We need a vertical injection moulding machine for cable shops that mould plugs onto wire ends. Their people lay loose pins and cables into the mould by hand, and on a horizontal press these fall out or shift. One standing operator should get about 150 shots an hour, with the mould at a working height of 0.85 to 1.1 m. The mould must never shut on the operator's hand, and nothing heavy may drop if the power or a hose fails. We plan 300 machines a year at a middle price: sound and repairable, no luxury.

It should clamp with at least 300 kN and inject 50 g of polystyrene, with 1,500 bar available in the melt and melt temperatures up to 270 °C. Moulds are up to 350 x 200 mm in plan and 70 to 100 mm high when shut. The upper half weighs up to 50 kg, and the operator needs 130 mm of opening. Ejection takes 15 kN over 30 mm. The existing moulds fix these faces: a 60 mm locating ring on top, 10 mm high with a 28 mm bore, M12 fixing screws on a 70 mm grid, an M12 knock-out rod from below, and a sprue bush 20 mm below the mould's top face for a nozzle of 10 mm radius with a 3 mm hole. Customers bring their own hopper, 130 mm across, on a 90 mm square flange with M6 screws at 70 mm centres.

Floor space is 1.2 m wide by 1.8 m deep with any doors shut. Headroom is 3.2 m, counting whatever rises. Keep it under 1.5 t with its fluids in. The shops have 380 V three-phase, with 7 kW to spare per machine, and cooling water at 4 bar.

The designer's answer:

**What the cable bench asks for**

Three load cases size the machine:
- the clamp force
- the melt pressure
- the weight hanging over the operator's hands

I work at 137 bar of oil pressure.

**Keeping the inserts still**

1. **The lower mould half never moves.** It sits on a fixed platen flush with the table, 990 mm above the floor. The upper platen is drawn down by four tie bars from a plate under the table. Lifting the lower half instead would carry the loose pins upward at speed. A ram above the mould would stand where the nozzle has to go.

2. **The bars leave room for the mould.** They are 45 mm thick on 460 x 285 mm centres, so 415 x 240 mm is clear between them. The gap between platens runs from 58 to 260 mm.

**Closing fast on a small motor**

3. **A direct ram clamps.** A 180 mm ram gives 13.7 N/mm² x 25,447 mm² = 349 kN. A toggle would need resetting for each mould height between 70 and 100 mm; the ram presses wherever the mould stops it.

4. **Two small cylinders do the travel.** Moving the ram at 140 mm/s takes 214 L/min. Pumping that at only 25 bar needs 8.9 kW, over the 7 kW limit. Two 50/28 mm cylinders need 33 L/min for the same speed. Meanwhile the ram draws its oil from the tank through a prefill valve and a 70 mm pipe.

5. **A two-stage pump, 14 + 11 cm³.** Both stages fill the fast moves. The pump stands 6 bar over the load, so at 143 bar at most. Above 80 bar only the 11 cm³ stage works, and it asks about 25 N m before losses and 27.5 N m with them. That is over the 4 kW motor's rated 26.5 N m, so it relies on the mean over a cycle, by squares, which I put at under 25 N m and which is to be measured. Up to 80 bar both stages together can ask about 35 N m, losses included, for seconds, which the motor's 80 N m pull-out torque covers. Unloading at 100 bar would ask 44 N m, or 6.6 kW at the pump and about 7.9 kW from the mains. The price is that filling slows above about 730 bar in the melt instead of 1,000. The heaters must also pause whenever the controller sets more than 45 bar. That has to go through their solid state relays, as their contactor would stop injection too, and its wiring is still to be worked out. One 25 cm³ stage at full pressure would ask 57 N m, or 8.6 kW.

**A closed loop for 349 kN**

6. **The frame carries weight, not clamp force.** The force runs through ram, lower plate, bars, upper platen, mould and fixed platen. The stresses below are nominal; notches, preload and fatigue must be worked out before release.
   - Tie bars, 42CrMo4: 87 kN each on an M36 x 3 thread of 865 mm², about 101 MPa.
   - Lower plate, C45, 90 mm thick: at the row of ram screws, 174 kN x about 180 mm over (205 x 90²/6) mm³ gives about 113 MPa.
   - Clamp barrel, ductile iron, 200 mm bore in 236 mm: about 84 MPa hoop stress in the plain wall.
   - With no mould in, the ram's collar lands on a step in the barrel. The nine M16 flange screws then carry about 58 kN each.

**Hands under a hanging platen**

7. **The weight is held at the cylinders.** About 600 kg hangs on the fast cylinders with a 50 kg mould half, or 5.9 kN. Each cylinder has a counterbalance valve screwed straight into its port, set to 50 bar. Together they hold 2,695 mm² x 5 N/mm² = 13.5 kN, and a burst hose lies beyond them. A pilot check valve on the carriage does the same for the injection unit as a whole, but the slide inside it has no holding valve.

8. **Two start buttons, 400 mm apart, must both be held.** The hand and elbow of one arm can span that, so each needs a shroud that keeps elbows out. Closing is fed through a two-hand relay. Pressing, nozzle lowering and injection are also blocked until a fail-safe sensor reports the mould almost shut. A light curtain would also guard a helper; though it costs more, it must be standard, with screens at the mould's sides and rear, and its distance and the cables' way through it worked out. The model below lacks this and the other changes that I still call for; all of them hold up its release.

**Melt from above**

9. **A 26 mm screw with a 125 mm stroke.** It sweeps 66 cm³. A 95 mm piston in line above gives 97 kN, or 1,829 bar in the melt. A 30 mm screw under the same piston would reach only 1,374 bar. A 22 mm screw would need 175 mm of stroke for the same volume, and a taller machine.

10. **Barrel and screw are nitrided 41CrAlMo7.** Hoop stress at the bore of the plain 60 mm barrel is about 268 MPa. The probe wells leave 7 mm of wall, so the stress there under repeated shots has to be calculated, and the barrel then needs a pressure test.

11. **A hydraulic motor turns the screw directly.** At 125 cm³ it gives 200 N m with no gearbox. A thrust bearing takes the injection force, so the motor doesn't.

12. **The carriage slides on four 40 mm columns.** Two 40/25 mm cylinders press the nozzle on with up to 21 kN. They reach their stop just as a cold nozzle meets a sprue bush 20 mm deep, so only the hot barrel's growth, about 1 mm, keeps them pressing. Shorter lift rods must give them more travel. Melt at 1,829 bar on the 3 mm hole lifts with 1.3 kN. The 170 mm lift gives room to purge.

13. **The feed chute leans 38° forward.** Its seat ends up 162 mm from the screw's axis, so a hopper clears the 81 mm radius of the moving slide.

**Making 300 a year**

- Frame, tank, table and panels: laser-cut plate, folded where needed, and sawn tube. The frame and tank are welded. No press tools are needed.
- Clamp and fast barrels, carriage, slide and cylinder head: sand-cast ductile iron, mostly with 1.5° of draft and 3 mm of stock on machined faces.
- Platens and lower plate: milled from C45 plate and ground.
- Rods, columns and tie bars: turned, ground and hard-chromed.
- Nozzle, end cap, screw tip and check ring: H13, turned and hardened.
- Manifold: a drilled C45 block, which replaces most of the pipework between valves.
- Bought: pump, motors, valves, cooler, seals, bearings, heaters, hoses and electrics, mostly standard types so that shops can replace them.

**Order of assembly**

1. Weld frame and tank, leak-test, paint and set on six mounts.
2. Build ejector, clamp barrel, fast cylinders and lower plate onto the fixed platen, then lower it in as one unit.
3. Add tie bars, table and upper platen; set parallel and tighten.
4. Screw in the columns. Lower on the carriage with barrel, heaters and guard.
5. Fit screw, spindle and slide as one unit, then the injection cylinder.
6. Fit manifold, pump unit, cooler, rear deck, risers and hoses.
7. Hang the cabinet, wire, fill, bleed and close the panels.

**Check against the brief**

| Target | Verdict |
|---|---|
| 300 kN clamp | Met: 349 kN |
| Mould 350 x 200, 70 to 100 high, 130 opening | Met: 415 x 240 clear; 160 opening with the highest mould |
| 50 g shot | Volume met at 66 cm³, about 60 g; weight to be tested |
| 1,500 bar | Met when packing, 1,829 bar; not at full filling speed, so filling with the small stage's 15 L/min must be tried on the buyer's moulds |
| 270 °C melt | To be tested, with 2.3 kW of heaters that must pause during the heavy moves |
| Ejection 15 kN, 30 mm | Met: 21.8 kN, 35 mm |
| Mould faces | Ring, screws and knock-out rod met: 60 mm bore, M12 on a 70 mm grid, M12 thread; nozzle to be tested hot once the lift rods are shortened, as it has only about 1 mm of travel to press with, and its heater clears the ring's bore by 0.5 mm a side, against which the guides' play and offsets must be added up |
| Hopper 130 mm | Met: 90 mm square seat with holes for M6 at 70 mm centres, and 162 - 81 = 81 mm free for its 65 mm radius; about 150 mm is the limit if centred on its seat |
| Floor 1.2 x 1.8 m | Met without the light curtain: 1.025 x 1.575 m, door shut; to be checked with it, as only 0.225 m of depth is left for its distance |
| Headroom 3.2 m | Met: 2.57 m plus 150 mm clamp and 170 mm nozzle travel = 2.89 m |
| Under 1.5 t | About 1.3 t with oil, estimated; to be weighed |
| 380 V, 7 kW | Missed for seconds at a time: the rating of 6.3 kW counts the motor's 4 kW at its shaft, and no controls. With the motor taken at 84%, it is 4.8 + 2.3 + 0.3 = 7.4 kW from the mains; at the peak, 35 N m at 1,440 rpm is 5.3 kW at the pump, or 6.3 kW from the mains, and 2.3 kW of heaters and 0.3 kW of controls make 8.9 kW; pausing the heaters above 45 bar would keep it to 6.6 kW, once the wiring to their solid state relays is worked out |
| Water at 4 bar | To be leak-tested |
| Working height 0.85 to 1.1 m | Met: 990 mm under the mould, 1,090 mm at the top of the highest one |
| 150 shots an hour | To be tested; closing 160 mm takes about 2.3 s, as the last 29 mm creep at 21 mm/s, and a full shot at least 1.6 s |
| No shutting on the operator's hand | Missed while an elbow or a wrongly set sensor can defeat the two-hand circuit; to be proven by test once both are cured |
| Nothing drops | Missed for the injection slide, which can sink up to 125 mm and needs a pilot check valve right on the cylinder head's port; clamp and carriage have holding valves, to be tested by cutting power and opening a hose |
| Middle price | Not shown; the parts must be costed for 300 machines a year |

Weak spots to mend:
- Two-hand control protects the operator, not a helper.
- The rear wall's opening has no cover, and the lower plate moves behind it. That bay also has an open hand hole on each side, so a bolted cover in two halves, cut out for pipe and hoses, must close the rear wall's opening. Before anyone reaches in, the clamp must be lowered until it rests, and the isolator locked.
- A 58 mm gap above the front panel and a 130 x 95 mm hand hole in the right side plate are open too, and need a taller panel and a screwed-on plate before use.
- The shut sensor must be set for each mould, to a gap under 6 mm. Set too early, it lets the ram press on after the buttons are released, so pressing must also run through the two-hand relay, which needs a fourth contact for it. Injection must then wait for a pressure switch on the ram's line, or an early release would let melt spray from an unclamped mould.
- With the nozzle raised, the nozzle and the lowest 44 mm of the heaters stand below their guard; a screen on the upper platen must cover them and stay shut during purging. It needs hinges, to clear out the purged melt, and a switch that stops the injection unit while it is open.

design.py (build123d, millimetres) builds the pieces and their assembly, and ends with product, the parts list, where each made piece names the folder of its shop programs. Part 1 of 7:

FILE: design.py
"""Vertical injection moulding machine, 35 t: hydraulic clamp under the table, reciprocating screw of 26 on the upper platen."""

import math

from build123d import *


# ---- Directions, fits and standard sizes

ORIGIN, UP, DOWN, RIGHT, LEFT, BACK, FRONT = (0, 0, 0), (0, 0, 1), (0, 0, -1), (1, 0, 0), (-1, 0, 0), (0, 1, 0), (0, -1, 0)
SIDES, CUT = (-1, 1), Mode.SUBTRACT
LOW, HIGH = (Align.CENTER, Align.CENTER, Align.MIN), (Align.CENTER, Align.CENTER, Align.MAX)
PLAY, SEAT, PRESS, PISTON_GAP = 0.06, 0.01, 0.04, 0.2  # on the diameter: running fit, bearing seat k5, press fit, piston in its bore
OIL_BAR = 137
STOCK, DRAFT, BLEND = 3, 1.5, 3  # of the sand castings
HARD_R = 1  # at the shoulders and thread reliefs of hardened pieces
DEBURR = 0.3  # the edges of plates, panels and castings that are too large to tumble are broken by this much
G14, G38, G12, G1 = 13.16, 16.66, 20.96, 33.25  # ISO 228
PITCH = {4: 0.7, 5: 0.8, 6: 1, 8: 1.25, 10: 1.5, 12: 1.75, 16: 2, 20: 2.5, 30: 3.5, 36: 3, G14: 1.337, G38: 1.337, G12: 1.814, G1: 2.309}
CLEAR = {4: 4.5, 5: 5.5, 6: 6.6, 8: 9, 10: 11, 12: 13.5, 16: 17.5, 20: 22}  # ISO 273
CAP_HEAD = {4: (7, 3), 5: (8.5, 4), 6: (10, 5), 8: (13, 6), 10: (16, 8), 12: (18, 10), 16: (24, 14)}  # ISO 4762: head, key
BUTTON_HEAD = {4: (7.6, 2.5), 5: (9.5, 3), 6: (10.5, 4)}  # ISO 7380: head, key
SUNK_HEAD = 13.44  # ISO 10642, M6
NUTS = {4: (7, 3.2), 6: (10, 5.2), 8: (13, 6.8), 16: (24, 14.8), 20: (30, 18), 24: (36, 21.5), 30: (46, 25.6)}  # ISO 4032: across flats, height
U_CUPS = {25: (33, 5), 28: (36, 5), 50: (60, 7), 180: (200, 15)}  # by rod: outside, height
WIPERS = {25: (33, 5), 28: (36, 5), 45: (55, 7), 50: (58, 5), 180: (195, 9)}
PISTON_SEALS = {40: (32, 5), 45: (37, 5), 50: (40, 7), 95: (80, 10)}  # by bore: groove, height
BANDS, BAND_T = {40: 4, 45: 4, 50: 6, 95: 6}, 1.5  # guide bands by bore: height
FACE_RING, FACE_GROOVE = (58, 3), (56, 64, 2.3)  # O-ring; its groove: inside, outside, depth
RING_GROOVE = 4, 2.4  # for a cord of 3 on a spigot: width, depth


# ---- Patterns and places

def sin(angle):
    return math.sin(math.radians(angle))


def cos(angle):
    return math.cos(math.radians(angle))


def corners(x, y, z=0):
    return [(u * x, v * y, z) for v in SIDES for u in SIDES]


def circle(d, count, start=0):
    return [(d / 2 * cos(start + 360 * k / count), d / 2 * sin(start + 360 * k / count), 0) for k in range(count)]


def level(places, z):
    return [(p[0], p[1], z) for p in places]


def shifted(places, x=0, y=0, z=0):
    return [(p[0] + x, p[1] + y, p[2] + z) for p in places]


def on_axis(*heights):
    return [(0, 0, z) for z in heights]


def at(place, up=UP, x=None):
    return Location(Plane(place, x_dir=x or (BACK if abs(Vector(up).X) > 0.99 else RIGHT), z_dir=up))


def point(frame, *place):
    """A place of that frame, in the frame outside it."""
    return tuple((frame * Pos(*place)).position)


def heading(frame, way=UP):
    return tuple(Vector(point(frame, *way)) - frame.position)


def copies(piece, places, up=UP, x=None):
    return [(p if isinstance(p, Location) else at(p, up, x)) * piece for p in places]


# ---- Features; each works on the piece that is being built

def turn(*profile, frame=Location(), mode=Mode.ADD):
    """Revolves corners (diameter, z)."""
    with BuildSketch(mode=Mode.PRIVATE) as section:
        Polygon(*[(d / 2, z) for d, z in profile], align=None)
    revolve(frame * (Plane.XZ * section.sketch), Axis(frame), mode=mode)


def block(x, y, z, r=0, edge=0, mode=Mode.ADD):
    """A box between these bounds; r rounds its upright edges, edge breaks all of them."""
    with BuildPart(mode=Mode.PRIVATE) as box:
        with Locations((sum(x) / 2, sum(y) / 2, sum(z) / 2)):
            Box(*[abs(b - a) for a, b in (x, y, z)])
        if r:
            fillet(box.edges().filter_by(Axis.Z), r)
        if edge:
            chamfer(box.edges(), edge)
    add(box.part, mode=mode)


def both(half):
    return -half, half


def prism(outline, low, high, plane=Plane.XY, r=0, mode=Mode.ADD):
    with BuildSketch(plane.offset(low), mode=Mode.PRIVATE) as section:
        Polygon(*outline, align=None)
        if r:
            fillet(section.vertices(), r)
    extrude(section.sketch, high - low, dir=plane.z_dir, mode=mode)


def boss(places, way, d, length, mode=Mode.ADD):
    with Locations(*[Plane(p, z_dir=way) for p in places]):
        Cylinder(d / 2, length, align=LOW, mode=mode)


def drill(places, way, *steps):
    """Holes of steps (diameter, depth) from their mouths."""
    for d, depth in steps:
        boss(places, way, d, depth, CUT)


def galleries(ways):
    """Oil ways (diameter, mouth, end), each drilled a radius past its end, with a point of 118 degrees."""
    for d, mouth, end in ways:
        run = Vector(end) - Vector(mouth)
        turn((0, -d / 2), (d, -d / 2), (d, run.length + d / 2), (0, run.length + 0.8 * d), frame=Plane(mouth, z_dir=run).location, mode=CUT)


def hexagon(across, low, high, frame=Location()):
    """With its corners turned off at 30 degrees."""
    over = across / cos(30) + 0.2
    drop = (over - 0.98 * across) / 2 * sin(30) / cos(30)
    with BuildPart(mode=Mode.PRIVATE) as blank:
        with BuildSketch(Plane.XY.offset(low)):
            RegularPolygon(across / 2, 6, major_radius=False)
        extrude(amount=high - low)
        turn((0, low), (0.98 * across, low), (over, low + drop), (over, high - drop), (0.98 * across, high), (0, high), mode=Mode.INTERSECT)
    add(frame * blank.part)


def key_socket(across, top, depth):
    prism([p[:2] for p in circle(across / cos(30), 6)], top - depth, top, mode=CUT)


def drafted(sketch, height, parting):
    """A pattern that tapers both ways from its parting."""
    for s in SIDES:
        extrude(sketch, height, dir=parting.z_dir * s, taper=DRAFT)


def blend(piece, z, reach, r=BLEND, axes=(ORIGIN,)):
    """Rounds the root of what stands round each axis at that height."""
    def near(p):
        return abs(p.Z - z) < 0.01 and any(math.hypot(p.X - x, p.Y - y) < reach for x, y, _ in axes)

    fillet([edge for edge in piece.edges() if all(near(edge @ u) for u in (0, 0.5, 1))], r)


def deburr(piece, t, edge):
    """Breaks the cut edges of a sheet of that thickness on both its faces, round holes apart."""
    def sharp(e):
        sides = [face.normal_at(e @ 0.5) for face in faces if e in face.edges()]
        return len(sides) == 2 and abs(sides[0].dot(sides[1])) < 0.1

    if edge:
        faces = piece.faces()
        chamfer([e for e in piece.edges() if not e.is_closed and abs(e.length - t) > 0.01 and sharp(e)], edge)


def fettle(piece, *heights):
    """Breaks the rims of a casting's flat faces at these heights."""
    flats = [face for face in piece.faces().filter_by(Axis.Z) if any(abs(face.center().Z - z) < 0.01 for z in heights)]
    chamfer([edge for face in flats for edge in face.outer_wire().edges()], DEBURR)


def spot_rim(piece, frame, d):
    """The edges where a spot face on that axis breaks out of a slanting face."""
    def on_wall(edge):
        return all(abs(math.hypot(*point(frame.inverse(), edge @ u)[:2]) - d / 2) < 0.01 for u in (0, 0.3, 0.6))

    return [edge for edge in piece.edges() if edge.geom_type != GeomType.LINE and not (edge.geom_type == GeomType.CIRCLE and edge.is_closed) and on_wall(edge)]


def folded(line, t, low, high, plane=Plane.XY, r=1):
    """Sheet bent along this middle line with an inside radius of r thicknesses."""
    with BuildSketch(plane.offset(low), mode=Mode.PRIVATE) as section:
        with BuildLine():
            FilletPolyline(*line, radius=(r + 0.5) * t)
        trace(line_width=t)
    extrude(section.sketch, high - low, dir=plane.z_dir)


def slots(places, length, width, low, high, plane=Plane.XY, angle=90, mode=CUT):
    with BuildSketch(plane.offset(low), mode=Mode.PRIVATE) as section:
        with Locations(*places):
            SlotOverall(length, width, rotation=angle)
    extrude(section.sketch, high - low, dir=plane.z_dir, mode=mode)


def groove(d, floor, low, high):
    """Corners of a groove in a profile."""
    return [(d, low), (floor, low), (floor, high), (d, high)]


def ring_groove(bore, z):
    width, depth = RING_GROOVE
    return groove(bore - PLAY, bore - 2 * depth, z - width / 2, z + width / 2)


def cup_groove(rod, z):
    """For a rod seal that stands at z, in a profile that runs downward."""
    outside, height = U_CUPS[rod]
    return groove(rod, outside, z + height + 0.5, z - 0.5)


def piston_rim(bore, low, high, seal, *bands):
    """A piston's rim from below, with grooves for the seal and guide bands that stand at these heights."""
    d, (floor, height) = bore - PISTON_GAP, PISTON_SEALS[bore]
    cuts = sorted([(seal, floor, height), *[(z, bore - 2 * BAND_T, BANDS[bore]) for z in bands]])
    return [(d - 1, low), (d, low + 0.5), *[p for z, root, h in cuts for p in groove(d, root, z - 0.2, z + h + 0.2)], (d, high - 0.5), (d - 1, high)]


def stud_end(d, pitch, tip, end, shoulder):
    """A threaded end with its relief, from the tip to the shoulder."""
    lead = math.copysign(0.75 * pitch, end - tip)
    return [(0, tip), (d - 1.5 * pitch, tip), (d, tip + lead), (d, end), (d - 1.5 * pitch, end), (d - 1.5 * pitch, shoulder)]


def turned(*profile):
    with BuildPart() as piece:
        turn(*profile)
    return piece.part


def ring(outside, inside, height):
    return turned((inside, 0), (outside, 0), (outside, height), (inside, height))


def bent_pipe(d, wall, r, places):
    with BuildPart() as pipe:
        with BuildLine() as run:
            FilletPolyline(*places, radius=r)
        with BuildSketch(Plane(places[0], z_dir=Vector(places[1]) - places[0])):
            Circle(d / 2)
            Circle(d / 2 - wall, mode=CUT)
        sweep(path=run.wire())
    return pipe.part


def plate(x, y, z, r=0):
    with BuildPart() as piece:
        block(x, y, z, r)
    return piece.part


# ---- Standard parts

def make_cap_screw(d, length):
    head, key = CAP_HEAD[d]
    with BuildPart() as screw:
        turn((0, -length), (d - 1.2, -length), (d, 0.6 - length), (d, 0), (head, 0), (head, 0.9 * d), (head - 0.2 * d, d), (0, d))
        key_socket(key, d, 0.55 * d)
    return screw.part


def make_button_screw(d, length):
    (head, key), height = BUTTON_HEAD[d], 0.55 * d
    with BuildPart() as screw:
        with BuildSketch(Plane.XZ):
            with BuildLine():
                rim, crown = (head / 2, 0.15 * height), (0.2 * head, height)
                Polyline(crown, (0, height), (0, -length), (d / 2 - 0.5, -length), (d / 2, 0.5 - length), (d / 2, 0), (head / 2, 0), rim)
                RadiusArc(crown, rim, 0.55 * head)
            make_face()
        revolve(axis=Axis.Z)
        key_socket(key, height, 0.6 * height)
    return screw.part


def make_sunk_screw(d, length):
    with BuildPart() as screw:
        turn((0, -length), (d - 1.2, -length), (d, 0.6 - length), (d, (d - SUNK_HEAD) / 2), (SUNK_HEAD, 0), (0, 0))
        key_socket(4, 0, 2.6)
    return screw.part


def make_set_screw(d, length):
    with BuildPart() as screw:
        turn((0, -length), (d - 1.2, -length), (d, 0.6 - length), (d, 0), (0, 0))
        key_socket(d / 2, 0, 0.4 * length)
    return screw.part


def make_tapping_screw():  # ISO 7049, 2.9 x 9.5
    with BuildPart() as screw:
        turn((0, -9.5), (0.6, -9.5), (2.9, -7.2), (2.9, 0), (5.5, 0), (5.5, 1.4), (3.6, 2.4), (0, 2.4))
        for x, y in ((1.4, 0.3), (0.3, 1.4)):
            block(both(x), both(y), (1.1, 2.4), mode=CUT)
    return screw.part


def make_nut(d, across=None, height=None):
    across, height = (across, height) if across else NUTS[d]
    with BuildPart() as nut:
        hexagon(across, 0, height)
        drill([ORIGIN], UP, (d, height))
    return nut.part


def make_eye_bolt():  # DIN 580, M12
    with BuildPart() as bolt:
        turn((0, -20.5), (10, -20.5), (12, -19.5), (12, 0), (30, 0), (30, 4.5), (7, 10), (0, 10))
        with Locations(at((0, 0, 26), FRONT)):
            Torus(21, 6)
    return bolt.part


def make_o_ring(inside, cord):
    with BuildPart() as seal:
        Torus((inside + cord) / 2, cord / 2)
    return seal.part


def make_u_cup(rod):
    outside, height = U_CUPS[rod]
    lip = (outside - rod) / 4
    return turned((rod, 0), (outside, 0), (outside + 0.6, height), (outside - lip, height), (outside - 1.5 * lip, height / 3), (rod + 1.5 * lip, height / 3), (rod + lip, height), (rod - 0.8, height))


def make_wiper(rod):
    outside, height = WIPERS[rod]
    return turned((rod + 1, 0), (outside + 0.1, 0), (outside + 0.1, height), (outside - 3, height), (outside - 4, height / 2), (rod + 1.5, height), (rod - 0.6, height))


def make_piston_seal(bore):
    floor, height = PISTON_SEALS[bore]
    crown = bore + (bore - floor) / 8
    return turned((floor, 0), (bore - 1, 0), (crown, 0.3 * height), (crown, 0.7 * height), (bore - 1, height), (floor, height))


def make_guide_band(bore):
    return ring(bore - PLAY, bore - 2 * BAND_T, BANDS[bore])


def make_nipple(angled=False):  # DIN 71412, M6, form A or C
    across, height, angle, z, foot = (9, 12.5, 90, 8, 4.5) if angled else (7, 3, 0, 3, 0)
    head = Pos(0, 0, z) * Rot(0, angle, 0) * Pos(0, 0, foot)
    with BuildPart() as nipple:
        turn((0, -5.5), (4.8, -5.5), (6, -4.9), (6, 0), (0, 0))
        prism([p[:2] for p in circle(across / cos(30), 6, 30)], 0, height)
        turn((0, -foot), *[(6, -foot)] * angled, (6, 0), (4.9, 1.4), (4.9, 2.8), (6.5, 3.8), (6.5, 4.9), (3.2, 7.5), (2, 7.5), (2, 7), (0, 7), frame=head)
        with Locations(head * Pos(0, 0, 6.6)):
            Sphere(0.9)
        drill(on_axis(z), DOWN, (2.5, z + 5.5))
    return nipple.part


# ---- Frame: a tube base on six feet, the clamp's housing in front, the oil tank behind

FRAME_X, FRAME_Y, FRAME_Z, FRAME_H, FRAME_END, SIDE_T, WALL_T, SHEET = 305, 240, 120, 860, 1090, 10, 15, 2
FRAME_TOP, INSIDE_X = FRAME_Z + FRAME_H, FRAME_X - SIDE_T
BASE_W, BASE_H, BASE_WALL = 50, 70, 4
BASE_X, BASE_Z, CROSSES = FRAME_X - BASE_W / 2, FRAME_Z - BASE_H / 2, (BASE_W / 2 - FRAME_Y, FRAME_Y - BASE_W / 2, FRAME_END - BASE_W / 2)
FEET, FOOT_Z, FOOT_T, FOOT_W, FOOT_L, FOOT_OUT = (-185, 262, 1035), 45, 8, 100, 85, 42
MOUNTS = [(s * (FRAME_X + FOOT_OUT), y, 0) for s in SIDES for y in FEET]
PAD_W, PAD_T = 50, 20
TABLE_X, TABLE_FRONT, TABLE_T, TABLE_SCREWS = 330, -460, 10, corners(200, FRAME_Y - WALL_T / 2)
TABLE_TOP = FRAME_TOP + TABLE_T
TANK_Y, TANK_TOP, TANK_T, LEDGE_W, SUCTION_Z = 480, 440, 10, 65, 195
TANK_H, TANK_L = TANK_TOP - FRAME_Z - 2 * TANK_T, FRAME_END - TANK_Y
SUCTION_D, SUCTION_WALL, STUB_L = 70, 2, 65  # the ram draws 214 L/min through it, at 1.04 m/s
BAFFLE_X, BAFFLE, DIP_PIPE = -100, (4, 320, 200), (45, 30, 100)  # the dip pipe carries the return filter
FILTER_HOLE, FILTER_COVER_D, FILTER_RING_D, FILTER_SCREWS = 76, 106, 126, circle(90, 3, 15)  # pipe and filter lift out with their flush cover, and the oil stays in
CLEANOUT, CLEANOUT_W, COVER_W, COVER_T = at((BAFFLE_X, FRAME_END, 285), BACK), 190, 240, 8  # a hand hole to both sides of the baffle
CLEANOUT_SCREWS, SEALING_WASHER = [(108 * u, 108 * v, 0) for v in (-1, 0, 1) for u in (-1, 0, 1) if u or v], (14, 8.7, 1)  # their threads run through into the oil
RETURN_AT, FILLER_AT, DRAIN_AT, LEVEL_AT, LEVEL_SPAN = (-218, 1010), (60, 545), (60, 155), (150, 330), 127  # filler, drain and level gauge
FILTER_SEAT = Pos(*RETURN_AT, TANK_TOP - TANK_T)
TANK_REAR_HOLES = [(G12, *DRAIN_AT), *[(10, LEVEL_AT[0], LEVEL_AT[1] + s * LEVEL_SPAN / 2) for s in SIDES], *[(8, *point(CLEANOUT, *p)[::2]) for p in CLEANOUT_SCREWS]]
MOTOR_X, MOTOR_Y, LID_Y, LID, LID_T, HATCH, GASKET_T = 125, 950, 902, (272, 346), 12, (222, 294), 2
LID_SCREWS, B5_HOLES = [(s * 124.5, y, 0) for s in SIDES for y in (-161, -40, 161)], circle(215, 4, 45)  # IEC 112 B5
SOCKET_AT, PUMP_SOCKET = (215, 784), (32, 36)  # the pump line passes the motor plate in a welded socket: outside, length
SOCKET_TOP = TANK_TOP + GASKET_T + LID_T + 5
SOCKET_Z = SOCKET_TOP - PUMP_SOCKET[1]
POST, POST_WALL, RAIL_T = 40, 3, 20
POST_X, POST_Y = FRAME_X - POST / 2, FRAME_END - POST / 2
DECK_ROWS, DECK_HATCH = (300, 650, 720, 1000), (-20, 680)  # the hatch's inner corner; the pump unit is hoisted out through it
CROSS_SCREWS = [(DECK_HATCH[0] + x, 0, 0) for x in both(35)]
DECK_SCREWS = [*[(s * POST_X, y, 0) for s in SIDES for y in DECK_ROWS], *shifted(CROSS_SCREWS, y=POST_Y)]
HATCH_SCREWS = [p for p in DECK_SCREWS if p[0] > DECK_HATCH[0] and p[1] > DECK_HATCH[1]]
LIFTING_BLOCK = 40, 50  # four M16 round the centre of mass, and above it, take the hoist rings of a spreader frame; set screws close them
FRONT_EYES, REAR_EYES = [(s * 235, -FRAME_Y - LIFTING_BLOCK[0] / 2, 0) for s in SIDES], [(s * POST_X, POST_Y, 0) for s in SIDES]
CONDUIT_AT, CONDUIT_BORE, CONDUIT_D, CONDUIT_SLOT = (254, -208), 16, 22, 30  # the heater loom's flexible conduit hangs from the upper platen, through a slot in the table
GROMMET_HOLE, DECK_GROMMET_AT, WATER_GROMMET_AT, WALL_GROMMET_AT = 22, (-192, 575), (-225, 595), (215, 815)
PANEL_Z, FRONT_PANEL, SIDE_PANEL, SHELF_Z, SHELF_L, SHELF_T = 126, (566, 616), (400, 760), 368, 125, 4
FRONT_SCREWS, SIDE_SCREWS = [(s * 268, -FRAME_Y, z) for s in SIDES for z in (142, 434, 726)], [(-FRAME_X, s * 183, z) for s in SIDES for z in (140, 505, 870)]
APRON_SCREWS, APRON_X, APRON_H, DESK_TILT, DESK_H = [(s * 275, -FRAME_Y, z) for s in SIDES for z in (830, 950)], 302, 168, 18, 100
APRON, DESK = Pos(0, -FRAME_Y, FRAME_TOP), at((0, -192, -49), (0, -cos(DESK_TILT), sin(DESK_TILT)))  # the desk is the apron's sloping face
COOLER_X, COOLER_Y, COOLER_Z, COOLER_D, COOLER_STRAPS, U_BOLT_R = -405, 570, 225, 140, (682, 932), 74
SADDLE_X, SADDLE_H, SADDLE_TAB, SADDLE_GAP = -361, 192, 36, 116  # the bracket's ends stand out to here and cradle the shell; two tabs at each take a U-bolt
U_BOLT_LEG = SADDLE_X - COOLER_X + 16
WATER_Y, WATER_Z, WATER_W, WATER_L, WATER_IN, WATER_OUTS = 340, 408, 30, 220, -69, (-69, 10, 87)  # underneath: to the feed throat, back from it, drain
WATER_CHAMBERS, WATER_HOSE_D, BARB_L = (50, 110), 8, 35  # depths of the supply and the return bore
WATER_BAR = Pos(-FRAME_X - WATER_W / 2, WATER_Y, WATER_Z)
WATER_BARBS = [WATER_BAR * at((0, y, -WATER_W / 2), DOWN) for y in WATER_OUTS]
WATER_SCREWS = [(-FRAME_X, WATER_Y + s * 40, WATER_Z + 10.5) for s in SIDES]
BRIDGE = 66, 14, 14, 20, 1.5  # a saddle for a cable tie: length, height, width, span, thickness


def octagon(u, v, c):
    (u0, u1), (v0, v1) = u, v
    return [(u0 + c, v0), (u1 - c, v0), (u1, v0 + c), (u1, v1 - c), (u1 - c, v1), (u0 + c, v1), (u0, v1 - c), (u0, v0 + c)]


def box_tube(width, height, wall, length):
    with BuildPart() as tube:
        with BuildSketch():
            RectangleRounded(width, height, 1.5 * wall)
            RectangleRounded(width - 2 * wall, height - 2 * wall, wall / 2, mode=CUT)
        extrude(amount=length)
    return tube.part


def make_base_rail():
    return box_tube(BASE_W, BASE_H, BASE_WALL, FRAME_Y + FRAME_END)


def make_base_cross():
    return box_tube(BASE_W, BASE_H, BASE_WALL, 2 * (FRAME_X - BASE_W))


def make_rear_post():
    return box_tube(POST, POST, POST_WALL, FRAME_TOP - RAIL_T - TANK_TOP)


def make_rail_cap():
    x, y = BASE_W / 2 - BASE_WALL, BASE_H / 2 - BASE_WALL
    with BuildPart() as cap:
        block(both(BASE_W / 2), both(BASE_H / 2), (0, 3), 1.5 * BASE_WALL)
        block(both(x + 0.02), both(y + 0.02), (-14, 0), BASE_WALL)
        block(both(x - 2), both(y - 2), (-14, 0), 2, mode=CUT)
    return cap.part


def make_foot_bracket():
    y, height = (FOOT_W - FOOT_T) / 2, FRAME_Z - FOOT_Z - 6
    with BuildPart() as bracket:
        folded([(-y, height), (-y, FOOT_T / 2), (y, FOOT_T / 2), (y, height)], FOOT_T, 0, FOOT_L, Plane.YZ, 1.5)
        prism([(15, height), (FOOT_L, 42), (FOOT_L, height)], -FOOT_W, FOOT_W, Plane.XZ, mode=CUT)
        drill([(FOOT_OUT, 0, 0)], UP, (CLEAR[16], FOOT_T))
    return bracket.part


def make_mount():
    with BuildPart() as mount:
        with BuildSketch():
            RectangleRounded(100, 100, 10)
        extrude(amount=28, taper=10)
        turn((0, 28), (16, 28), (16, 93.5), (13, 95), (0, 95))
    return mount.part


def side_plate(opening):
    """An L, with a hand hole between clamp housing and tank."""
    low = TANK_H + TANK_T
    prism([(-FRAME_Y, 0), (FRAME_END, 0), (FRAME_END, low), (FRAME_Y, low), (FRAME_Y, FRAME_H), (-FRAME_Y, FRAME_H)], 0, SIDE_T, Plane.YZ)
    for outline in (octagon((295, 470), (45, 262), 25), opening):
        prism(outline, 0, SIDE_T, Plane.YZ, mode=CUT)


def make_left_plate(edge=DEBURR):
    with BuildPart() as side:
        side_plate(octagon(both(160), (60, 720), 45))
        for places, d in ((SIDE_SCREWS, 6), (WATER_SCREWS, 5)):
            drill(shifted(places, FRAME_X, 0, -FRAME_Z), RIGHT, (d, SIDE_T))
        deburr(side, SIDE_T, edge)
    return side.part


def make_right_plate(edge=DEBURR):
    with BuildPart() as side:
        side_plate(octagon((-140, -10), (95, 190), 20))
        for places, d in ((CABINET_SCREWS, 8), *[([place], GLAND_ROOMS[GLAND_D[name]]) for name, place in WALL_GLANDS.items()]):
            drill(shifted(places, -FRAME_X, 0, -FRAME_Z), RIGHT, (d, SIDE_T))
        deburr(side, SIDE_T, edge)
    return side.part


def end_wall(opening):
    block(both(INSIDE_X), both(WALL_T / 2), (0, FRAME_H))
    prism(opening, -WALL_T, WALL_T, Plane.XZ, mode=CUT)
    drill([(x, 0, FRAME_H) for x, _, _ in TABLE_SCREWS[:2]], DOWN, (6, 16))


def make_front_wall(edge=DEBURR):
    with BuildPart() as wall:
        end_wall(octagon(both(245), (50, 680), 45))
        drill(shifted(FRONT_SCREWS + APRON_SCREWS, 0, FRAME_Y - WALL_T / 2, -FRAME_Z), BACK, (6, WALL_T))
        drill([(WALL_GROMMET_AT[0], -WALL_T / 2, WALL_GROMMET_AT[1] - FRAME_Z)], BACK, (GROMMET_HOLE, WALL_T))
        deburr(wall, WALL_T, edge)
    return wall.part


def make_rear_wall(edge=DEBURR):
    half = [(195, 35), (240, 80), (240, 650), (135, 752), (92, 752), (88, 812)]
    with BuildPart() as wall:
        end_wall([*half, *[(-x, z) for x, z in half[::-1]]])
        drill([WALL_PASS_AT], BACK, (WALL_PASS_D, WALL_T))
        deburr(wall, WALL_T, edge)
    return wall.part


def make_platen_pad():
    with BuildPart() as pad:
        block(both(PAD_W / 2), (-PAD_W / 2, FRAME_Y - WALL_T - PLATEN_SCREWS[3][1]), (-PAD_T, 0))
        drill([ORIGIN], DOWN, (CLEAR[16], PAD_T))
    return pad.part


def make_lifting_block():
    width, height = LIFTING_BLOCK
    with BuildPart() as lug:
        block(both(width / 2), both(width / 2), (-height, 0))
        drill([ORIGIN], DOWN, (16, height))
    return lug.part


def make_ledge():
    return plate(both(LEDGE_W / 2), both((TANK_Y - FRAME_Y) / 2), (0, TANK_T))


def make_tank_floor(edge=DEBURR):
    with BuildPart() as floor:
        block(both(INSIDE_X), both(TANK_L / 2), (0, TANK_T))
        deburr(floor, TANK_T, edge)
    return floor.part


def tank_wall(holes):
    with BuildPart() as wall:
        block(both(INSIDE_X), (0, TANK_T), (0, TANK_H))
        for d, x, z in holes:
            drill([(x, 0, z - FRAME_Z - TANK_T)], BACK, (d, TANK_T))
    return wall.part


def make_tank_front(edge=DEBURR):
    with BuildPart() as wall:
        add(tank_wall([(SUCTION_D + 0.2, 0, SUCTION_Z)]))
        deburr(wall, TANK_T, edge)
    return wall.part


def make_suction_stub():
    return ring(SUCTION_D, SUCTION_D - 2 * SUCTION_WALL, STUB_L)


def make_tank_rear(edge=DEBURR):
    with BuildPart() as wall:
        add(tank_wall(TANK_REAR_HOLES))
        with BuildSketch(Plane.XZ):
            with Locations((BAFFLE_X, CLEANOUT.position.Z - FRAME_Z - TANK_T)):
                RectangleRounded(CLEANOUT_W, CLEANOUT_W, 15)
        extrude(amount=-TANK_T, mode=CUT)
        deburr(wall, TANK_T, edge)
    return wall.part


def make_cleanout_cover():
    with BuildPart() as cover:
        block(both(COVER_W / 2), both(COVER_W / 2), (0, COVER_T), 10)
        drill(CLEANOUT_SCREWS, UP, (CLEAR[8], COVER_T))
    return cover.part


def gasket(outside, inside, screws):  # drawn as cut, before its screws squeeze it
    with BuildPart() as sheet:
        block(*[both(size / 2) for size in outside], (0, GASKET_T), 10)
        block(*[both(size / 2) for size in inside], (0, GASKET_T), 15, mode=CUT)
        drill(screws, UP, (CLEAR[8], GASKET_T))
    return sheet.part


def make_cleanout_gasket():
    return gasket((COVER_W, COVER_W), (CLEANOUT_W, CLEANOUT_W), CLEANOUT_SCREWS)


def make_baffle():
    t, length, height = BAFFLE
    return plate(both(t / 2), both(length / 2), (0, height))


def make_tank_top(edge=DEBURR):
    with BuildPart() as top:
        block(both(FRAME_X), (0, TANK_L), (-TANK_T, 0))
        block(*[(middle - size / 2, middle + size / 2) for middle, size in zip((MOTOR_X, LID_Y - TANK_Y), HATCH)], (-TANK_T, 0), 15, mode=CUT)
        drill(shifted(LID_SCREWS, MOTOR_X, LID_Y - TANK_Y), DOWN, (8, TANK_T))
        for (x, y, *_), places, d in ((FILLER_AT, [ORIGIN], G1), (RETURN_AT, [ORIGIN], FILTER_COVER_D + 0.5), (MANIFOLD_AT, MANIFOLD_SCREWS, CLEAR[10]), (MANIFOLD_AT, [PUMP_WAY], 24)):
            drill(shifted(places, x, y - TANK_Y), DOWN, (d, TANK_T))
        deburr(top, TANK_T, edge)
    return top.part


def filter_flange(outside, bore, t, holes):
    with BuildPart() as flange:
        add(ring(outside, bore, t))
        drill(FILTER_SCREWS, UP, (holes, t))
    return flange.part


def make_filter_ring():
    return filter_flange(FILTER_RING_D, FILTER_HOLE, TANK_T, 6)


def make_filter_gasket():
    return filter_flange(FILTER_COVER_D, FILTER_HOLE, GASKET_T, CLEAR[6])


def make_filter_cover():
    t = TANK_T - GASKET_T
    with BuildPart() as cover:
        add(ring(FILTER_COVER_D, DIP_PIPE[0] + 0.2, t))
        countersink(FILTER_SCREWS, t)
    return cover.part


def make_dip_pipe():
    with BuildPart() as pipe:
        add(ring(*DIP_PIPE))
        for z, way in ((0, UP), (DIP_PIPE[2], DOWN)):
            drill(on_axis(z), way, (G1, 21))
    return pipe.part


def make_motor_gasket():
    return gasket(LID, HATCH, LID_SCREWS)


def make_motor_plate(edge=DEBURR):
    with BuildPart() as lid:
        block(both(LID[0] / 2), both(LID[1] / 2), (0, LID_T), 10)
        drill(LID_SCREWS, UP, (CLEAR[8], LID_T))
        for places, d in ((B5_HOLES, 12), ([ORIGIN], 188)):
            drill(shifted(places, y=MOTOR_Y - LID_Y), UP, (d, LID_T))
        drill(shifted([(*SOCKET_AT, 0)], -MOTOR_X, -LID_Y), UP, (PUMP_SOCKET[0] + 0.2, LID_T))
        deburr(lid, LID_T, edge)
    return lid.part


def make_pump_socket():
    d, length = PUMP_SOCKET
    return ring(d, G12, length)


def make_deck_rail():
    with BuildPart() as rail:
        block(both(POST / 2), (0, FRAME_END - FRAME_Y), (0, RAIL_T))
        for rows, d in ((DECK_ROWS, 6), ([POST_Y], 16)):
            drill([(0, y - FRAME_Y, 0) for y in rows], UP, (d, RAIL_T))
    return rail.part


def make_deck_cross():
    with BuildPart() as cross:
        block(both(FRAME_X - POST), both(POST / 2), (0, RAIL_T))
        drill(CROSS_SCREWS, UP, (6, RAIL_T))
    return cross.part


def countersink(places, top=TABLE_T):
    with Locations(*level(places, top)):
        CounterSinkHole(CLEAR[6] / 2, SUNK_HEAD / 2, counter_sink_angle=90)


def make_table(edge=DEBURR):
    with BuildPart() as table:
        block(both(TABLE_X), (TABLE_FRONT, FRAME_Y), (0, TABLE_T), 5)
        block(both(PLATEN_W / 2 + 1), both(PLATEN_D / 2 + 1), (0, TABLE_T), PLATEN_R + 1, mode=CUT)
        countersink(TABLE_SCREWS)
        drill(FLAG_FOOT_SCREWS, UP, (8, TABLE_T))
        drill(FRONT_EYES, UP, (CLEAR[16], TABLE_T))
        slots(shifted([(*CONDUIT_AT, 0)], y=CONDUIT_SLOT / 2), 2 * CONDUIT_SLOT, CONDUIT_SLOT, 0, TABLE_T)
        deburr(table, TABLE_T, edge)
    return table.part


def deck_plate():
    block(both(FRAME_X), (0, FRAME_END - FRAME_Y), (0, TABLE_T))
    countersink(shifted(DECK_SCREWS, y=-FRAME_Y))
    drill(shifted(REAR_EYES, y=-FRAME_Y), UP, (CLEAR[16], TABLE_T))


def hatch_corner(gap, mode):
    x, y = DECK_HATCH
    block((x + gap, FRAME_END), (y - FRAME_Y + gap, FRAME_END), (0, TABLE_T), 10 - gap, mode=mode)


def make_rear_deck(edge=DEBURR):
    with BuildPart() as deck:
        deck_plate()
        hatch_corner(0, CUT)
        drill(shifted(level([*shifted(RISERS, *MANIFOLD_AT), DECK_GROMMET_AT, WATER_GROMMET_AT], 0), y=-FRAME_Y), UP, (GROMMET_HOLE, TABLE_T))
        deburr(deck, TABLE_T, edge)
    return deck.part


def make_deck_hatch(edge=DEBURR):
    with BuildPart() as hatch:
        deck_plate()
        hatch_corner(1, Mode.INTERSECT)
        deburr(hatch, TABLE_T, edge)
    return hatch.part


def make_grommet(t):
    return turned((16, -2), (GROMMET_HOLE + 4, -2), *groove(GROMMET_HOLE + 6, GROMMET_HOLE, 0, t), (GROMMET_HOLE + 4, t + 2), (16, t + 2))


def make_apron(edge=DEBURR):
    x, leg = APRON_X - SHEET / 2, 3 * SHEET
    top, bottom = [point(DESK, 0, s * DESK_H / 2, -leg)[1:] for s in (1, -1)]
    with BuildPart() as apron:
        folded([(-x, -leg), (-x, -SHEET / 2), (x, -SHEET / 2), (x, -leg)], SHEET, *both(DESK_H / 2), Plane(DESK * Plane.XZ.location))
        for s in SIDES:
            prism([top, bottom, (-leg, -APRON_H), (-leg, -1)], s * x - SHEET / 2, s * x + SHEET / 2, Plane.YZ)
            folded([(s * x, -leg), (s * x, -SHEET / 2), (s * (x - 40), -SHEET / 2)], SHEET, -APRON_H, -1)
        drill(shifted(APRON_SCREWS, 0, FRAME_Y, -FRAME_TOP), FRONT, (CLEAR[6], SHEET))
        drill([point(DESK, x, 0, 0) for x in (*START_BUTTONS, 0)], heading(DESK, DOWN), (BUTTON_HOLE, SHEET))
        deburr(apron, SHEET, edge)
    return apron.part


def make_front_panel(edge=DEBURR):
    with BuildPart() as panel:
        block(both(FRONT_PANEL[0] / 2), (-SHEET, 0), (0, FRONT_PANEL[1]))
        drill(shifted(FRONT_SCREWS, 0, FRAME_Y, -PANEL_Z), FRONT, (CLEAR[6], SHEET))
        deburr(panel, SHEET, edge)
    return panel.part


def make_foot_shelf(edge=DEBURR):
    with BuildPart() as shelf:
        folded([(-SHELF_T / 2, -40), (-SHELF_T / 2, -SHELF_T / 2), (-SHELF_L, -SHELF_T / 2)], SHELF_T, *both(FRONT_PANEL[0] / 2), Plane.YZ)
        deburr(shelf, SHELF_T, edge)
    return shelf.part


def make_side_panel(edge=DEBURR):
    with BuildPart() as panel:
        block((-SHEET, 0), both(SIDE_PANEL[0] / 2), (0, SIDE_PANEL[1]))
        drill(shifted(SIDE_SCREWS, FRAME_X, 0, -PANEL_Z), LEFT, (CLEAR[6], SHEET))
        deburr(panel, SHEET, edge)
    return panel.part


def make_cooler_bracket():
    t, reach, (front, rear) = BRACKET_T, SADDLE_X + FRAME_X, [y - COOLER_Y + s * (SADDLE_TAB / 2 + 1) for s, y in zip(SIDES, COOLER_STRAPS)]
    wall, tab = -t / 2, reach + t / 2
    with BuildPart() as bracket:
        folded([(tab, front + SADDLE_TAB), (tab, front), (wall, front), (wall, rear), (tab, rear), (tab, rear - SADDLE_TAB)], t, *both(SADDLE_H / 2))
        drill([(COOLER_X + FRAME_X, front - t, 0)], BACK, (COOLER_D, rear))
        block((reach, reach + 3 * t), (front - t, rear + t), both(SADDLE_GAP / 2), mode=CUT)
        drill([(reach, y - COOLER_Y, s * U_BOLT_R) for y in COOLER_STRAPS for s in SIDES], RIGHT, (CLEAR[8], t))
    return bracket.part


def make_water_distributor():
    h = WATER_W / 2
    with BuildPart() as bar:
        block((-WATER_W, 0), both(WATER_L / 2), both(h))
        for s, depth in zip(SIDES, WATER_CHAMBERS):
            drill([(-h, s * WATER_L / 2, 0)], (0, -s, 0), (G14, 15), (9, depth))
        drill([(-h, WATER_IN, h)], DOWN, (G14, h - 1))
        drill([(-h, y, -h) for y in WATER_OUTS], UP, (G14, h - 1))
        drill(shifted(WATER_SCREWS, FRAME_X, -WATER_Y, -WATER_Z), LEFT, (CLEAR[5], WATER_W))
    return bar.part


def make_tie_bridge():
    length, height, width, span, t = BRIDGE
    half = [(length / 2, t / 2), (span / 2 + 6, t / 2), (span / 2, height - t / 2)]
    with BuildPart() as bridge:
        folded([*half, *[(-x, z) for x, z in half[::-1]]], t, *both(width / 2), Plane.XZ)
    return bridge.part


# ---- Clamp: 349 kN from a ram of 180 at 137 bar; two cylinders 50/28 give the fast stroke of 200

PLATEN_W, PLATEN_D, PLATEN_T, PLATEN_R, PLATEN_EDGE = 550, 380, 90, 16, 2
FIXED_EDGE = 0.5  # the fixed platen lies flush in the table, so its edges are only broken
FIXED_Z, UPPER_Z, LOWER_Z = TABLE_TOP - PLATEN_T, 1100, 345  # fully open, the lower plate stays 30 under the cylinders' glands
UPPER_TOP, LOWER_TOP = UPPER_Z + PLATEN_T, LOWER_Z + PLATEN_T
CLAMP_RANGE, EJECTOR_STROKE = (-52, 150), 35  # the clamp can run 2 past the thinnest mould, of 60
BARS, BAR_D, BAR_THREAD, BAR_SPAN = corners(230, 142.5), 45, 36, UPPER_Z - LOWER_TOP
BAR_TIPS, BAR_NUT_HEX, BAR_NUT_H = (-139, BAR_SPAN + 181), 55, 43
BUSH_D, BUSH_L, BUSH_FLANGE_D, BUSH_FLANGE_T = WIPERS[BAR_D][0], 82, 80, 22
BUSH_NIPPLE = -BUSH_FLANGE_D / 2, 0, -15  # its head swings 3 clear of the platen
GREASE_D, GREASE_W, GREASE_LEAD, GREASE_TURNS = 47, 3, 20, 4  # a spiral leads from the nipple's ring groove to a second one under the wiper
GREASE_RINGS = BUSH_NIPPLE[2] + GREASE_TURNS * GREASE_LEAD, BUSH_NIPPLE[2]
BUSH_HOLES = circle(68, 2, 90)
BUSH_SCREWS = [p for x, y, _ in BARS for p in shifted(BUSH_HOLES, x, y)]
MOULD_HOLES = [p for x, y in ((105, 35), (175, 35), (35, 105), (105, 105)) for p in corners(x, y)]  # M12 on a grid of 70
MOULD_RING, NOZZLE_WELL = 60, (116, 75)  # locating bore H7; the well above it: diameter, depth
PLATEN_SCREWS = corners(150, 170)
NAME_PLATE, NAME_PLATE_Z = (286, 1, 60), 1112

RAM_D, RAM_L, RAM_SCREWS, RAM_POCKET = 180, 312, circle(120, 4, 45), (104, 15)  # the pocket passes the ejector's cap
RAM_COLLAR_D, RAM_SHANK = 191, 295  # with no mould in, the collar lands on the barrel's step and takes the whole force
CLAMP_OD, CLAMP_L, CLAMP_FLANGE_D, CLAMP_FLANGE_T = 236, 260, 330, 45
CLAMP_BELT = 264, 128  # the thick wall round the prefill port: diameter, height; a socket of 24 passes it and the port's pad to the flange's screws, for 300 N m
CLAMP_BORE, CLAMP_STEP = 200, LOWER_TOP + CLAMP_RANGE[0] + RAM_SHANK - FIXED_Z  # the prefill oil passes round the ram
CLAMP_GLAND_D, CLAMP_GLAND_T, CLAMP_FOOT, RAM_SEAL_SEAT = 256, 25, 20, 18.3
CLAMP_SCREWS, GLAND_SCREWS, CLAMP_GROOVE = circle(298, 9, 270), circle(232, 8, 22.5), (207, 220, 3.9)  # groove for an O-ring 210 x 5
CLAMP_GLAND_Z = FIXED_Z - CLAMP_L - CLAMP_GLAND_T
PREFILL_Y, PREFILL_Z, PREFILL_BORE, PREFILL_PAD, PREFILL_HOLES = -135, 715, 50, (110, 90), corners(42, 32)
PREFILL_SCREWS = [(x, PREFILL_Y, PREFILL_Z - FIXED_Z + z) for x, z, _ in PREFILL_HOLES]
PREFILL_BODY, PREFILL_DROP, SUCTION_R, SUCTION_SLEEVE = (116, 130, 96), 75, 175, (80, SUCTION_D - 0.5, 100)  # the valve's inlet lies so far under its port
SUCTION_FLANGE, SUCTION_SCREWS = (114, 90, 15), corners(44.45, 25.4)  # ISO 6162-1, DN64
SUCTION_TOP = (0, PREFILL_Y - PREFILL_BODY[2] / 2, PREFILL_Z - PREFILL_DROP - SUCTION_FLANGE[2])
SUCTION_JOINT = at((0, TANK_Y + TANK_T - STUB_L - 5, SUCTION_Z), BACK)  # a rubber sleeve bridges a gap of 10 between pipe and stub
SUCTION_RUN = [ORIGIN, *[(0, y, SUCTION_Z - SUCTION_TOP[2]) for y in (0, SUCTION_JOINT.position.Y - 5 - SUCTION_TOP[1])]]

FASTS, FAST_BORE, FAST_ROD, FAST_OD, FAST_CORE, FAST_L = [(s * 225, 0, 0) for s in SIDES], 50, 28, 68, 42, 265
FAST_SQUARE, FAST_FLANGE, FAST_GLAND_T, FAST_HOLES, FAST_OVERRUN = 90, 32, 20, corners(33, 33), 2
FAST_PORTS, FAST_GLAND_Z = (-FAST_FLANGE / 2, FAST_FLANGE / 2 - FAST_L), FIXED_Z - FAST_L - FAST_GLAND_T
FAST_SCREWS = [p for x, _, _ in FASTS for p in shifted(FAST_HOLES, x)]
FAST_TOP, FAST_PISTON, FAST_SEAL, FAST_BAND, FAST_CUP = FIXED_Z - LOWER_TOP - CLAMP_RANGE[1], 270, 275, 285.5, 9
FAST_STUD, FAST_FLATS = (20, 2.5, -112, -85), (13, -125, -113)  # a thread: diameter, pitch, tip, end; flats: across, from, to
PIPE_D, PIPE_WALL, LINK_R = 12, 1.5, 24
LINK_EYE, LINK_STOP = 14, 20  # the link pipe hangs in two banjos, with 46 straight at each end: its axis over the seat; its end from the bolt
LINK_RUN = [(s * x, y, z) for s in SIDES for x, y, z in [(FASTS[1][0], 0, 0), (FASTS[1][0], 0, -70), (50, -116, -70)][::-s]]
BALANCE_REACH = 52  # each rod side has its own counterbalance valve, so the pipe between the two carries no load
ROD_LINK_RUN = [(s * (FASTS[1][0] - BALANCE_REACH), y, 0) for s in SIDES for y in (0, 65)[::-s]]

EJECTOR_BORE, EJECTOR_ROD, EJECTOR_L, EJECTOR_CAP_D, EJECTOR_CAP_T = 45, 25, PLATEN_T - 0.5, 100, 15
EJECTOR_GLAND_Z, EJECTOR_SCREWS = EJECTOR_L - EJECTOR_CAP_T, circle(78, 6)
EJECTOR_PISTON, EJECTOR_SEAL, EJECTOR_BAND, EJECTOR_CUP, EJECTOR_WIPER = (11, 28), 14, 21.5, 13.5, 11
EJECTOR_RELIEF = 47, 9.5, 12.5  # the oil way opens into a step wider than the seal, and a cone of 18 degrees leads on into the bore: diameter, from, to
EJECTOR_FLATS = 22, EJECTOR_L - 5, EJECTOR_L  # above the wiper; a spanner holds the piston there against the knock-out rod
PLATEN_MOUTHS, PORT_L = [(x, PLATEN_D / 2, z) for x, z in ((-68, 13), (0, 13), (0, 57))], 16  # press, eject, retract; depth of a G3/8 port
WALL_PASS_AT, WALL_PASS_D = (0, -WALL_T / 2, FIXED_Z + PLATEN_MOUTHS[2][2] - FRAME_Z), 30  # in the rear wall, for the retract hose


def fast_port(s, out, k, x=None):
    return at(Vector(s * FASTS[1][0], 0, FIXED_Z + FAST_PORTS[k]) + Vector(out) * FAST_SQUARE / 2, out, x)


def platen_ways():
    press, eject, retract = shifted(PLATEN_MOUTHS, y=2 - PORT_L)
    x, _, z = press
    return [(8, press, (x, 0, z)), (10, (x, 0, 0), (x, 0, z)), (6, eject, (0, EJECTOR_BORE / 2, 6)), (6, retract, (0, EJECTOR_BORE / 2, 65))]


def make_fixed_platen():
    wide, cone, bore = EJECTOR_RELIEF
    with BuildPart() as platen:
        block(both(PLATEN_W / 2), both(PLATEN_D / 2), (0, PLATEN_T), PLATEN_R)
        chamfer(platen.faces().filter_by(Axis.Z).edges(), FIXED_EDGE)
        drill(BARS, UP, (BUSH_D, PLATEN_T))
        drill(on_axis(PLATEN_T), DOWN, (EJECTOR_CAP_D + 0.5, PLATEN_T - EJECTOR_GLAND_Z), (EJECTOR_BORE, PLATEN_T))
        turn((0, 0), (wide, 0), (wide, cone), (EJECTOR_BORE, bore), (0, bore), mode=CUT)
        drill(level(MOULD_HOLES, PLATEN_T), DOWN, (12, 26))
        drill(level(EJECTOR_SCREWS, EJECTOR_GLAND_Z), DOWN, (8, 17))
        drill(CLAMP_SCREWS + PLATEN_SCREWS, UP, (16, 31))
        drill(FAST_SCREWS + EJECTOR_SCREWS, UP, (8, 17))
        drill(BUSH_SCREWS, UP, (5, 11))
        drill(PLATEN_MOUTHS, FRONT, (G38, PORT_L))
        galleries(platen_ways())
    return platen.part


def make_upper_platen():
    with BuildPart() as platen:
        block(both(PLATEN_W / 2), both(PLATEN_D / 2), (0, PLATEN_T), PLATEN_R)
        chamfer(platen.faces().filter_by(Axis.Z).edges(), PLATEN_EDGE)
        drill(BARS, UP, (BAR_THREAD + 0.1, PLATEN_T))
        drill(on_axis(PLATEN_T), DOWN, NOZZLE_WELL, (MOULD_RING, PLATEN_T))
        drill(level(COLUMNS, PLATEN_T), DOWN, (COLUMN_PILOT, COLUMN_PILOT_L + 1), (COLUMN_STUD[0], 56))
        drill(level(LIFTS, PLATEN_T), DOWN, (LIFT_STUD[0], 32))
        drill(MOULD_HOLES, UP, (12, 26))
        drill(shifted(CLAMP_RACK_SCREWS, z=-UPPER_Z), RIGHT, (6, 16))
        drill(level([point(NOZZLE_RACK, *p) for p in NOZZLE_RACK_SCREWS], PLATEN_T), DOWN, (6, 16))
        drill(TIE_MOUNTS, DOWN, (4, 8))
        drill(shifted(CONDUIT_SCREWS, z=-UPPER_Z), BACK, (5, 12))
    return platen.part


LOWER_BAYS, LOWER_EYES = [(180, s * 120) for s in SIDES], [(s * 135, 0, PLATEN_T) for s in SIDES]  # the bays pass the platen pads and the suction pipe


def make_lower_plate():
    with BuildPart() as lower:
        block(both(PLATEN_W / 2), both(PLATEN_D / 2), (0, PLATEN_T), PLATEN_R)
        for x, y in LOWER_BAYS:
            block(both(x), (y, 2 * y), (0, PLATEN_T), PLATEN_R, mode=CUT)
        drill(BARS, UP, (BAR_THREAD + 0.1, PLATEN_T))
        drill(FASTS, UP, (FAST_STUD[0] + 1, PLATEN_T))
        drill(RAM_SCREWS, UP, (CLEAR[16], PLATEN_T))
        drill(LOWER_EYES, DOWN, (12, 26))
    return lower.part


def shouldered_bar(d, span, thread, tips):
    (low, high), d = tips, d - PLAY
    return turned((0, low), (thread - 5, low), (thread, low + 2.5), (thread, 0), (d - 1, 0), (d, 1.5), (d, span - 1.5), (d - 1, span), (thread, span), (thread, high - 2.5), (thread - 5, high), (0, high))

def make_tie_bar():
    return shouldered_bar(BAR_D, BAR_SPAN, BAR_THREAD, BAR_TIPS)


def make_tie_bar_nut():
    with BuildPart() as nut:
        hexagon(BAR_NUT_HEX, 0, BAR_NUT_H)
        turn((0, 0), (BAR_THREAD + 2, 0), (BAR_THREAD, 1), (BAR_THREAD, BAR_NUT_H - 1), (BAR_THREAD + 2, BAR_NUT_H), (0, BAR_NUT_H), mode=CUT)
        drill([(0, BAR_NUT_HEX / 2, BAR_NUT_H / 2)], FRONT, (8, BAR_NUT_HEX / 2))
    return nut.part


def grease_turn():
    with BuildPart() as channel:
        with BuildLine() as path:
            Helix(GREASE_LEAD, GREASE_LEAD, GREASE_D / 2)
        with BuildSketch(Plane.XZ):
            with Locations((GREASE_D / 2, 0)):
                Rectangle(2, GREASE_W, align=(Align.MAX, Align.CENTER))
        sweep(path=path.wire(), is_frenet=True)
    return channel.part


def bush_blank():
    d, bore, low = BUSH_D + PRESS, BAR_D + PRESS, -BUSH_FLANGE_T  # the bore closes as the bush is pressed in
    grease = [p for z in GREASE_RINGS for p in groove(bore, GREASE_D + 0.5, z + 3.5, z - 3.5)]
    return turned((BAR_D + 1, low), (BUSH_FLANGE_D - 1, low), (BUSH_FLANGE_D, low + 0.5), (BUSH_FLANGE_D, 0), (d, 0), (d, BUSH_L - 2), (d - 1, BUSH_L), (BAR_D + 2, BUSH_L), (bore, BUSH_L - 1),
                  *grease, (bore, low + 0.5))


def make_tie_bar_bush():
    blank, spiral = bush_blank(), grease_turn()
    with BuildPart() as bush:
        add(blank)
        drill(BUSH_HOLES, DOWN, (CLEAR[5], BUSH_FLANGE_T))
        drill([BUSH_NIPPLE], RIGHT, (6, BUSH_FLANGE_D / 2))
        for k in range(GREASE_TURNS):
            add(Pos(0, 0, BUSH_NIPPLE[2] + k * GREASE_LEAD) * spiral, mode=CUT)
    return bush.part


def clamp_profiles():
    """What the lathe leaves of the clamp barrel's outside and bore, from below; between foot and flange it stays as cast."""
    seal, low, back, neck = U_CUPS[RAM_D][0], -CLAMP_L, -CLAMP_FLANGE_T, CLAMP_OD + 4
    outside = [(CLAMP_GLAND_D, low), (CLAMP_GLAND_D, low + CLAMP_FOOT), (CLAMP_FLANGE_D, low + CLAMP_FOOT), (CLAMP_FLANGE_D, back - 18), (neck, back - 18), (neck, back - 1.5),
               (neck + 3, back), (CLAMP_FLANGE_D, back), (CLAMP_FLANGE_D, 0)]
    bore = [(seal + 1, low), (seal, low + 1), (seal, low + RAM_SEAL_SEAT), (RAM_D, low + RAM_SEAL_SEAT), (RAM_D, CLAMP_STEP - 1), (RAM_D + 1, CLAMP_STEP), (CLAMP_BORE - 4, CLAMP_STEP),
            (CLAMP_BORE, CLAMP_STEP + 2), (CLAMP_BORE, 0)]
    return outside, bore


def cast_clamp_barrel():
    (belt, height), low, more = CLAMP_BELT, -CLAMP_L, 8
    rim = (CLAMP_FLANGE_D + more) / 2 + 1
    with BuildPart() as casting:
        turn((0, low - more), (belt, low - more), (belt, low + height), (CLAMP_OD, low + height + 14),
             (CLAMP_OD, -CLAMP_FLANGE_T - 10), (CLAMP_FLANGE_D + more, -CLAMP_FLANGE_T - STOCK), (CLAMP_FLANGE_D + more, more), (0, more))
        for z in (low + height + 14, -CLAMP_FLANGE_T - 10):
            blend(casting, z, CLAMP_OD, more)
        with BuildSketch(Plane.XZ.offset(STOCK - PREFILL_Y), mode=Mode.PRIVATE) as pad:
            with Locations((0, PREFILL_Z - FIXED_Z)):
                RectangleRounded(*PREFILL_PAD, 8)
        extrude(pad.sketch, 25, dir=BACK, taper=-2 * DRAFT)
        fillet(casting.edges(Select.NEW), BLEND)
        prism([(0, low - 2 * STOCK), (rim, low - STOCK), (rim, STOCK), (0, 2 * STOCK), (-rim, STOCK), (-rim, low - STOCK)], *both(rim), Plane.YZ, mode=Mode.INTERSECT)  # draft on the ends
    return casting.part


def make_clamp_barrel():
    (outside, bore), (inner, outer, depth), port = clamp_profiles(), CLAMP_GROOVE, PREFILL_Z - FIXED_Z
    with BuildPart() as barrel:
        add(cast_clamp_barrel())
        turn(*outside, (outer, 0), (outer, -depth), (inner, -depth), (inner, 0), *bore[::-1], mode=Mode.INTERSECT)
        block(both(CLAMP_OD / 2), (-CLAMP_OD, PREFILL_Y), [port + z for z in both(PREFILL_PAD[1] / 2 + BLEND + 1)], mode=CUT)
        drill([(0, PREFILL_Y, port)], BACK, (PREFILL_BORE, 45))
        drill(PREFILL_SCREWS, BACK, (10, 20))
        drill(CLAMP_SCREWS, DOWN, (CLEAR[16], CLAMP_FLANGE_T))
        drill(level(GLAND_SCREWS, -CLAMP_L), UP, (10, 21))
    return barrel.part
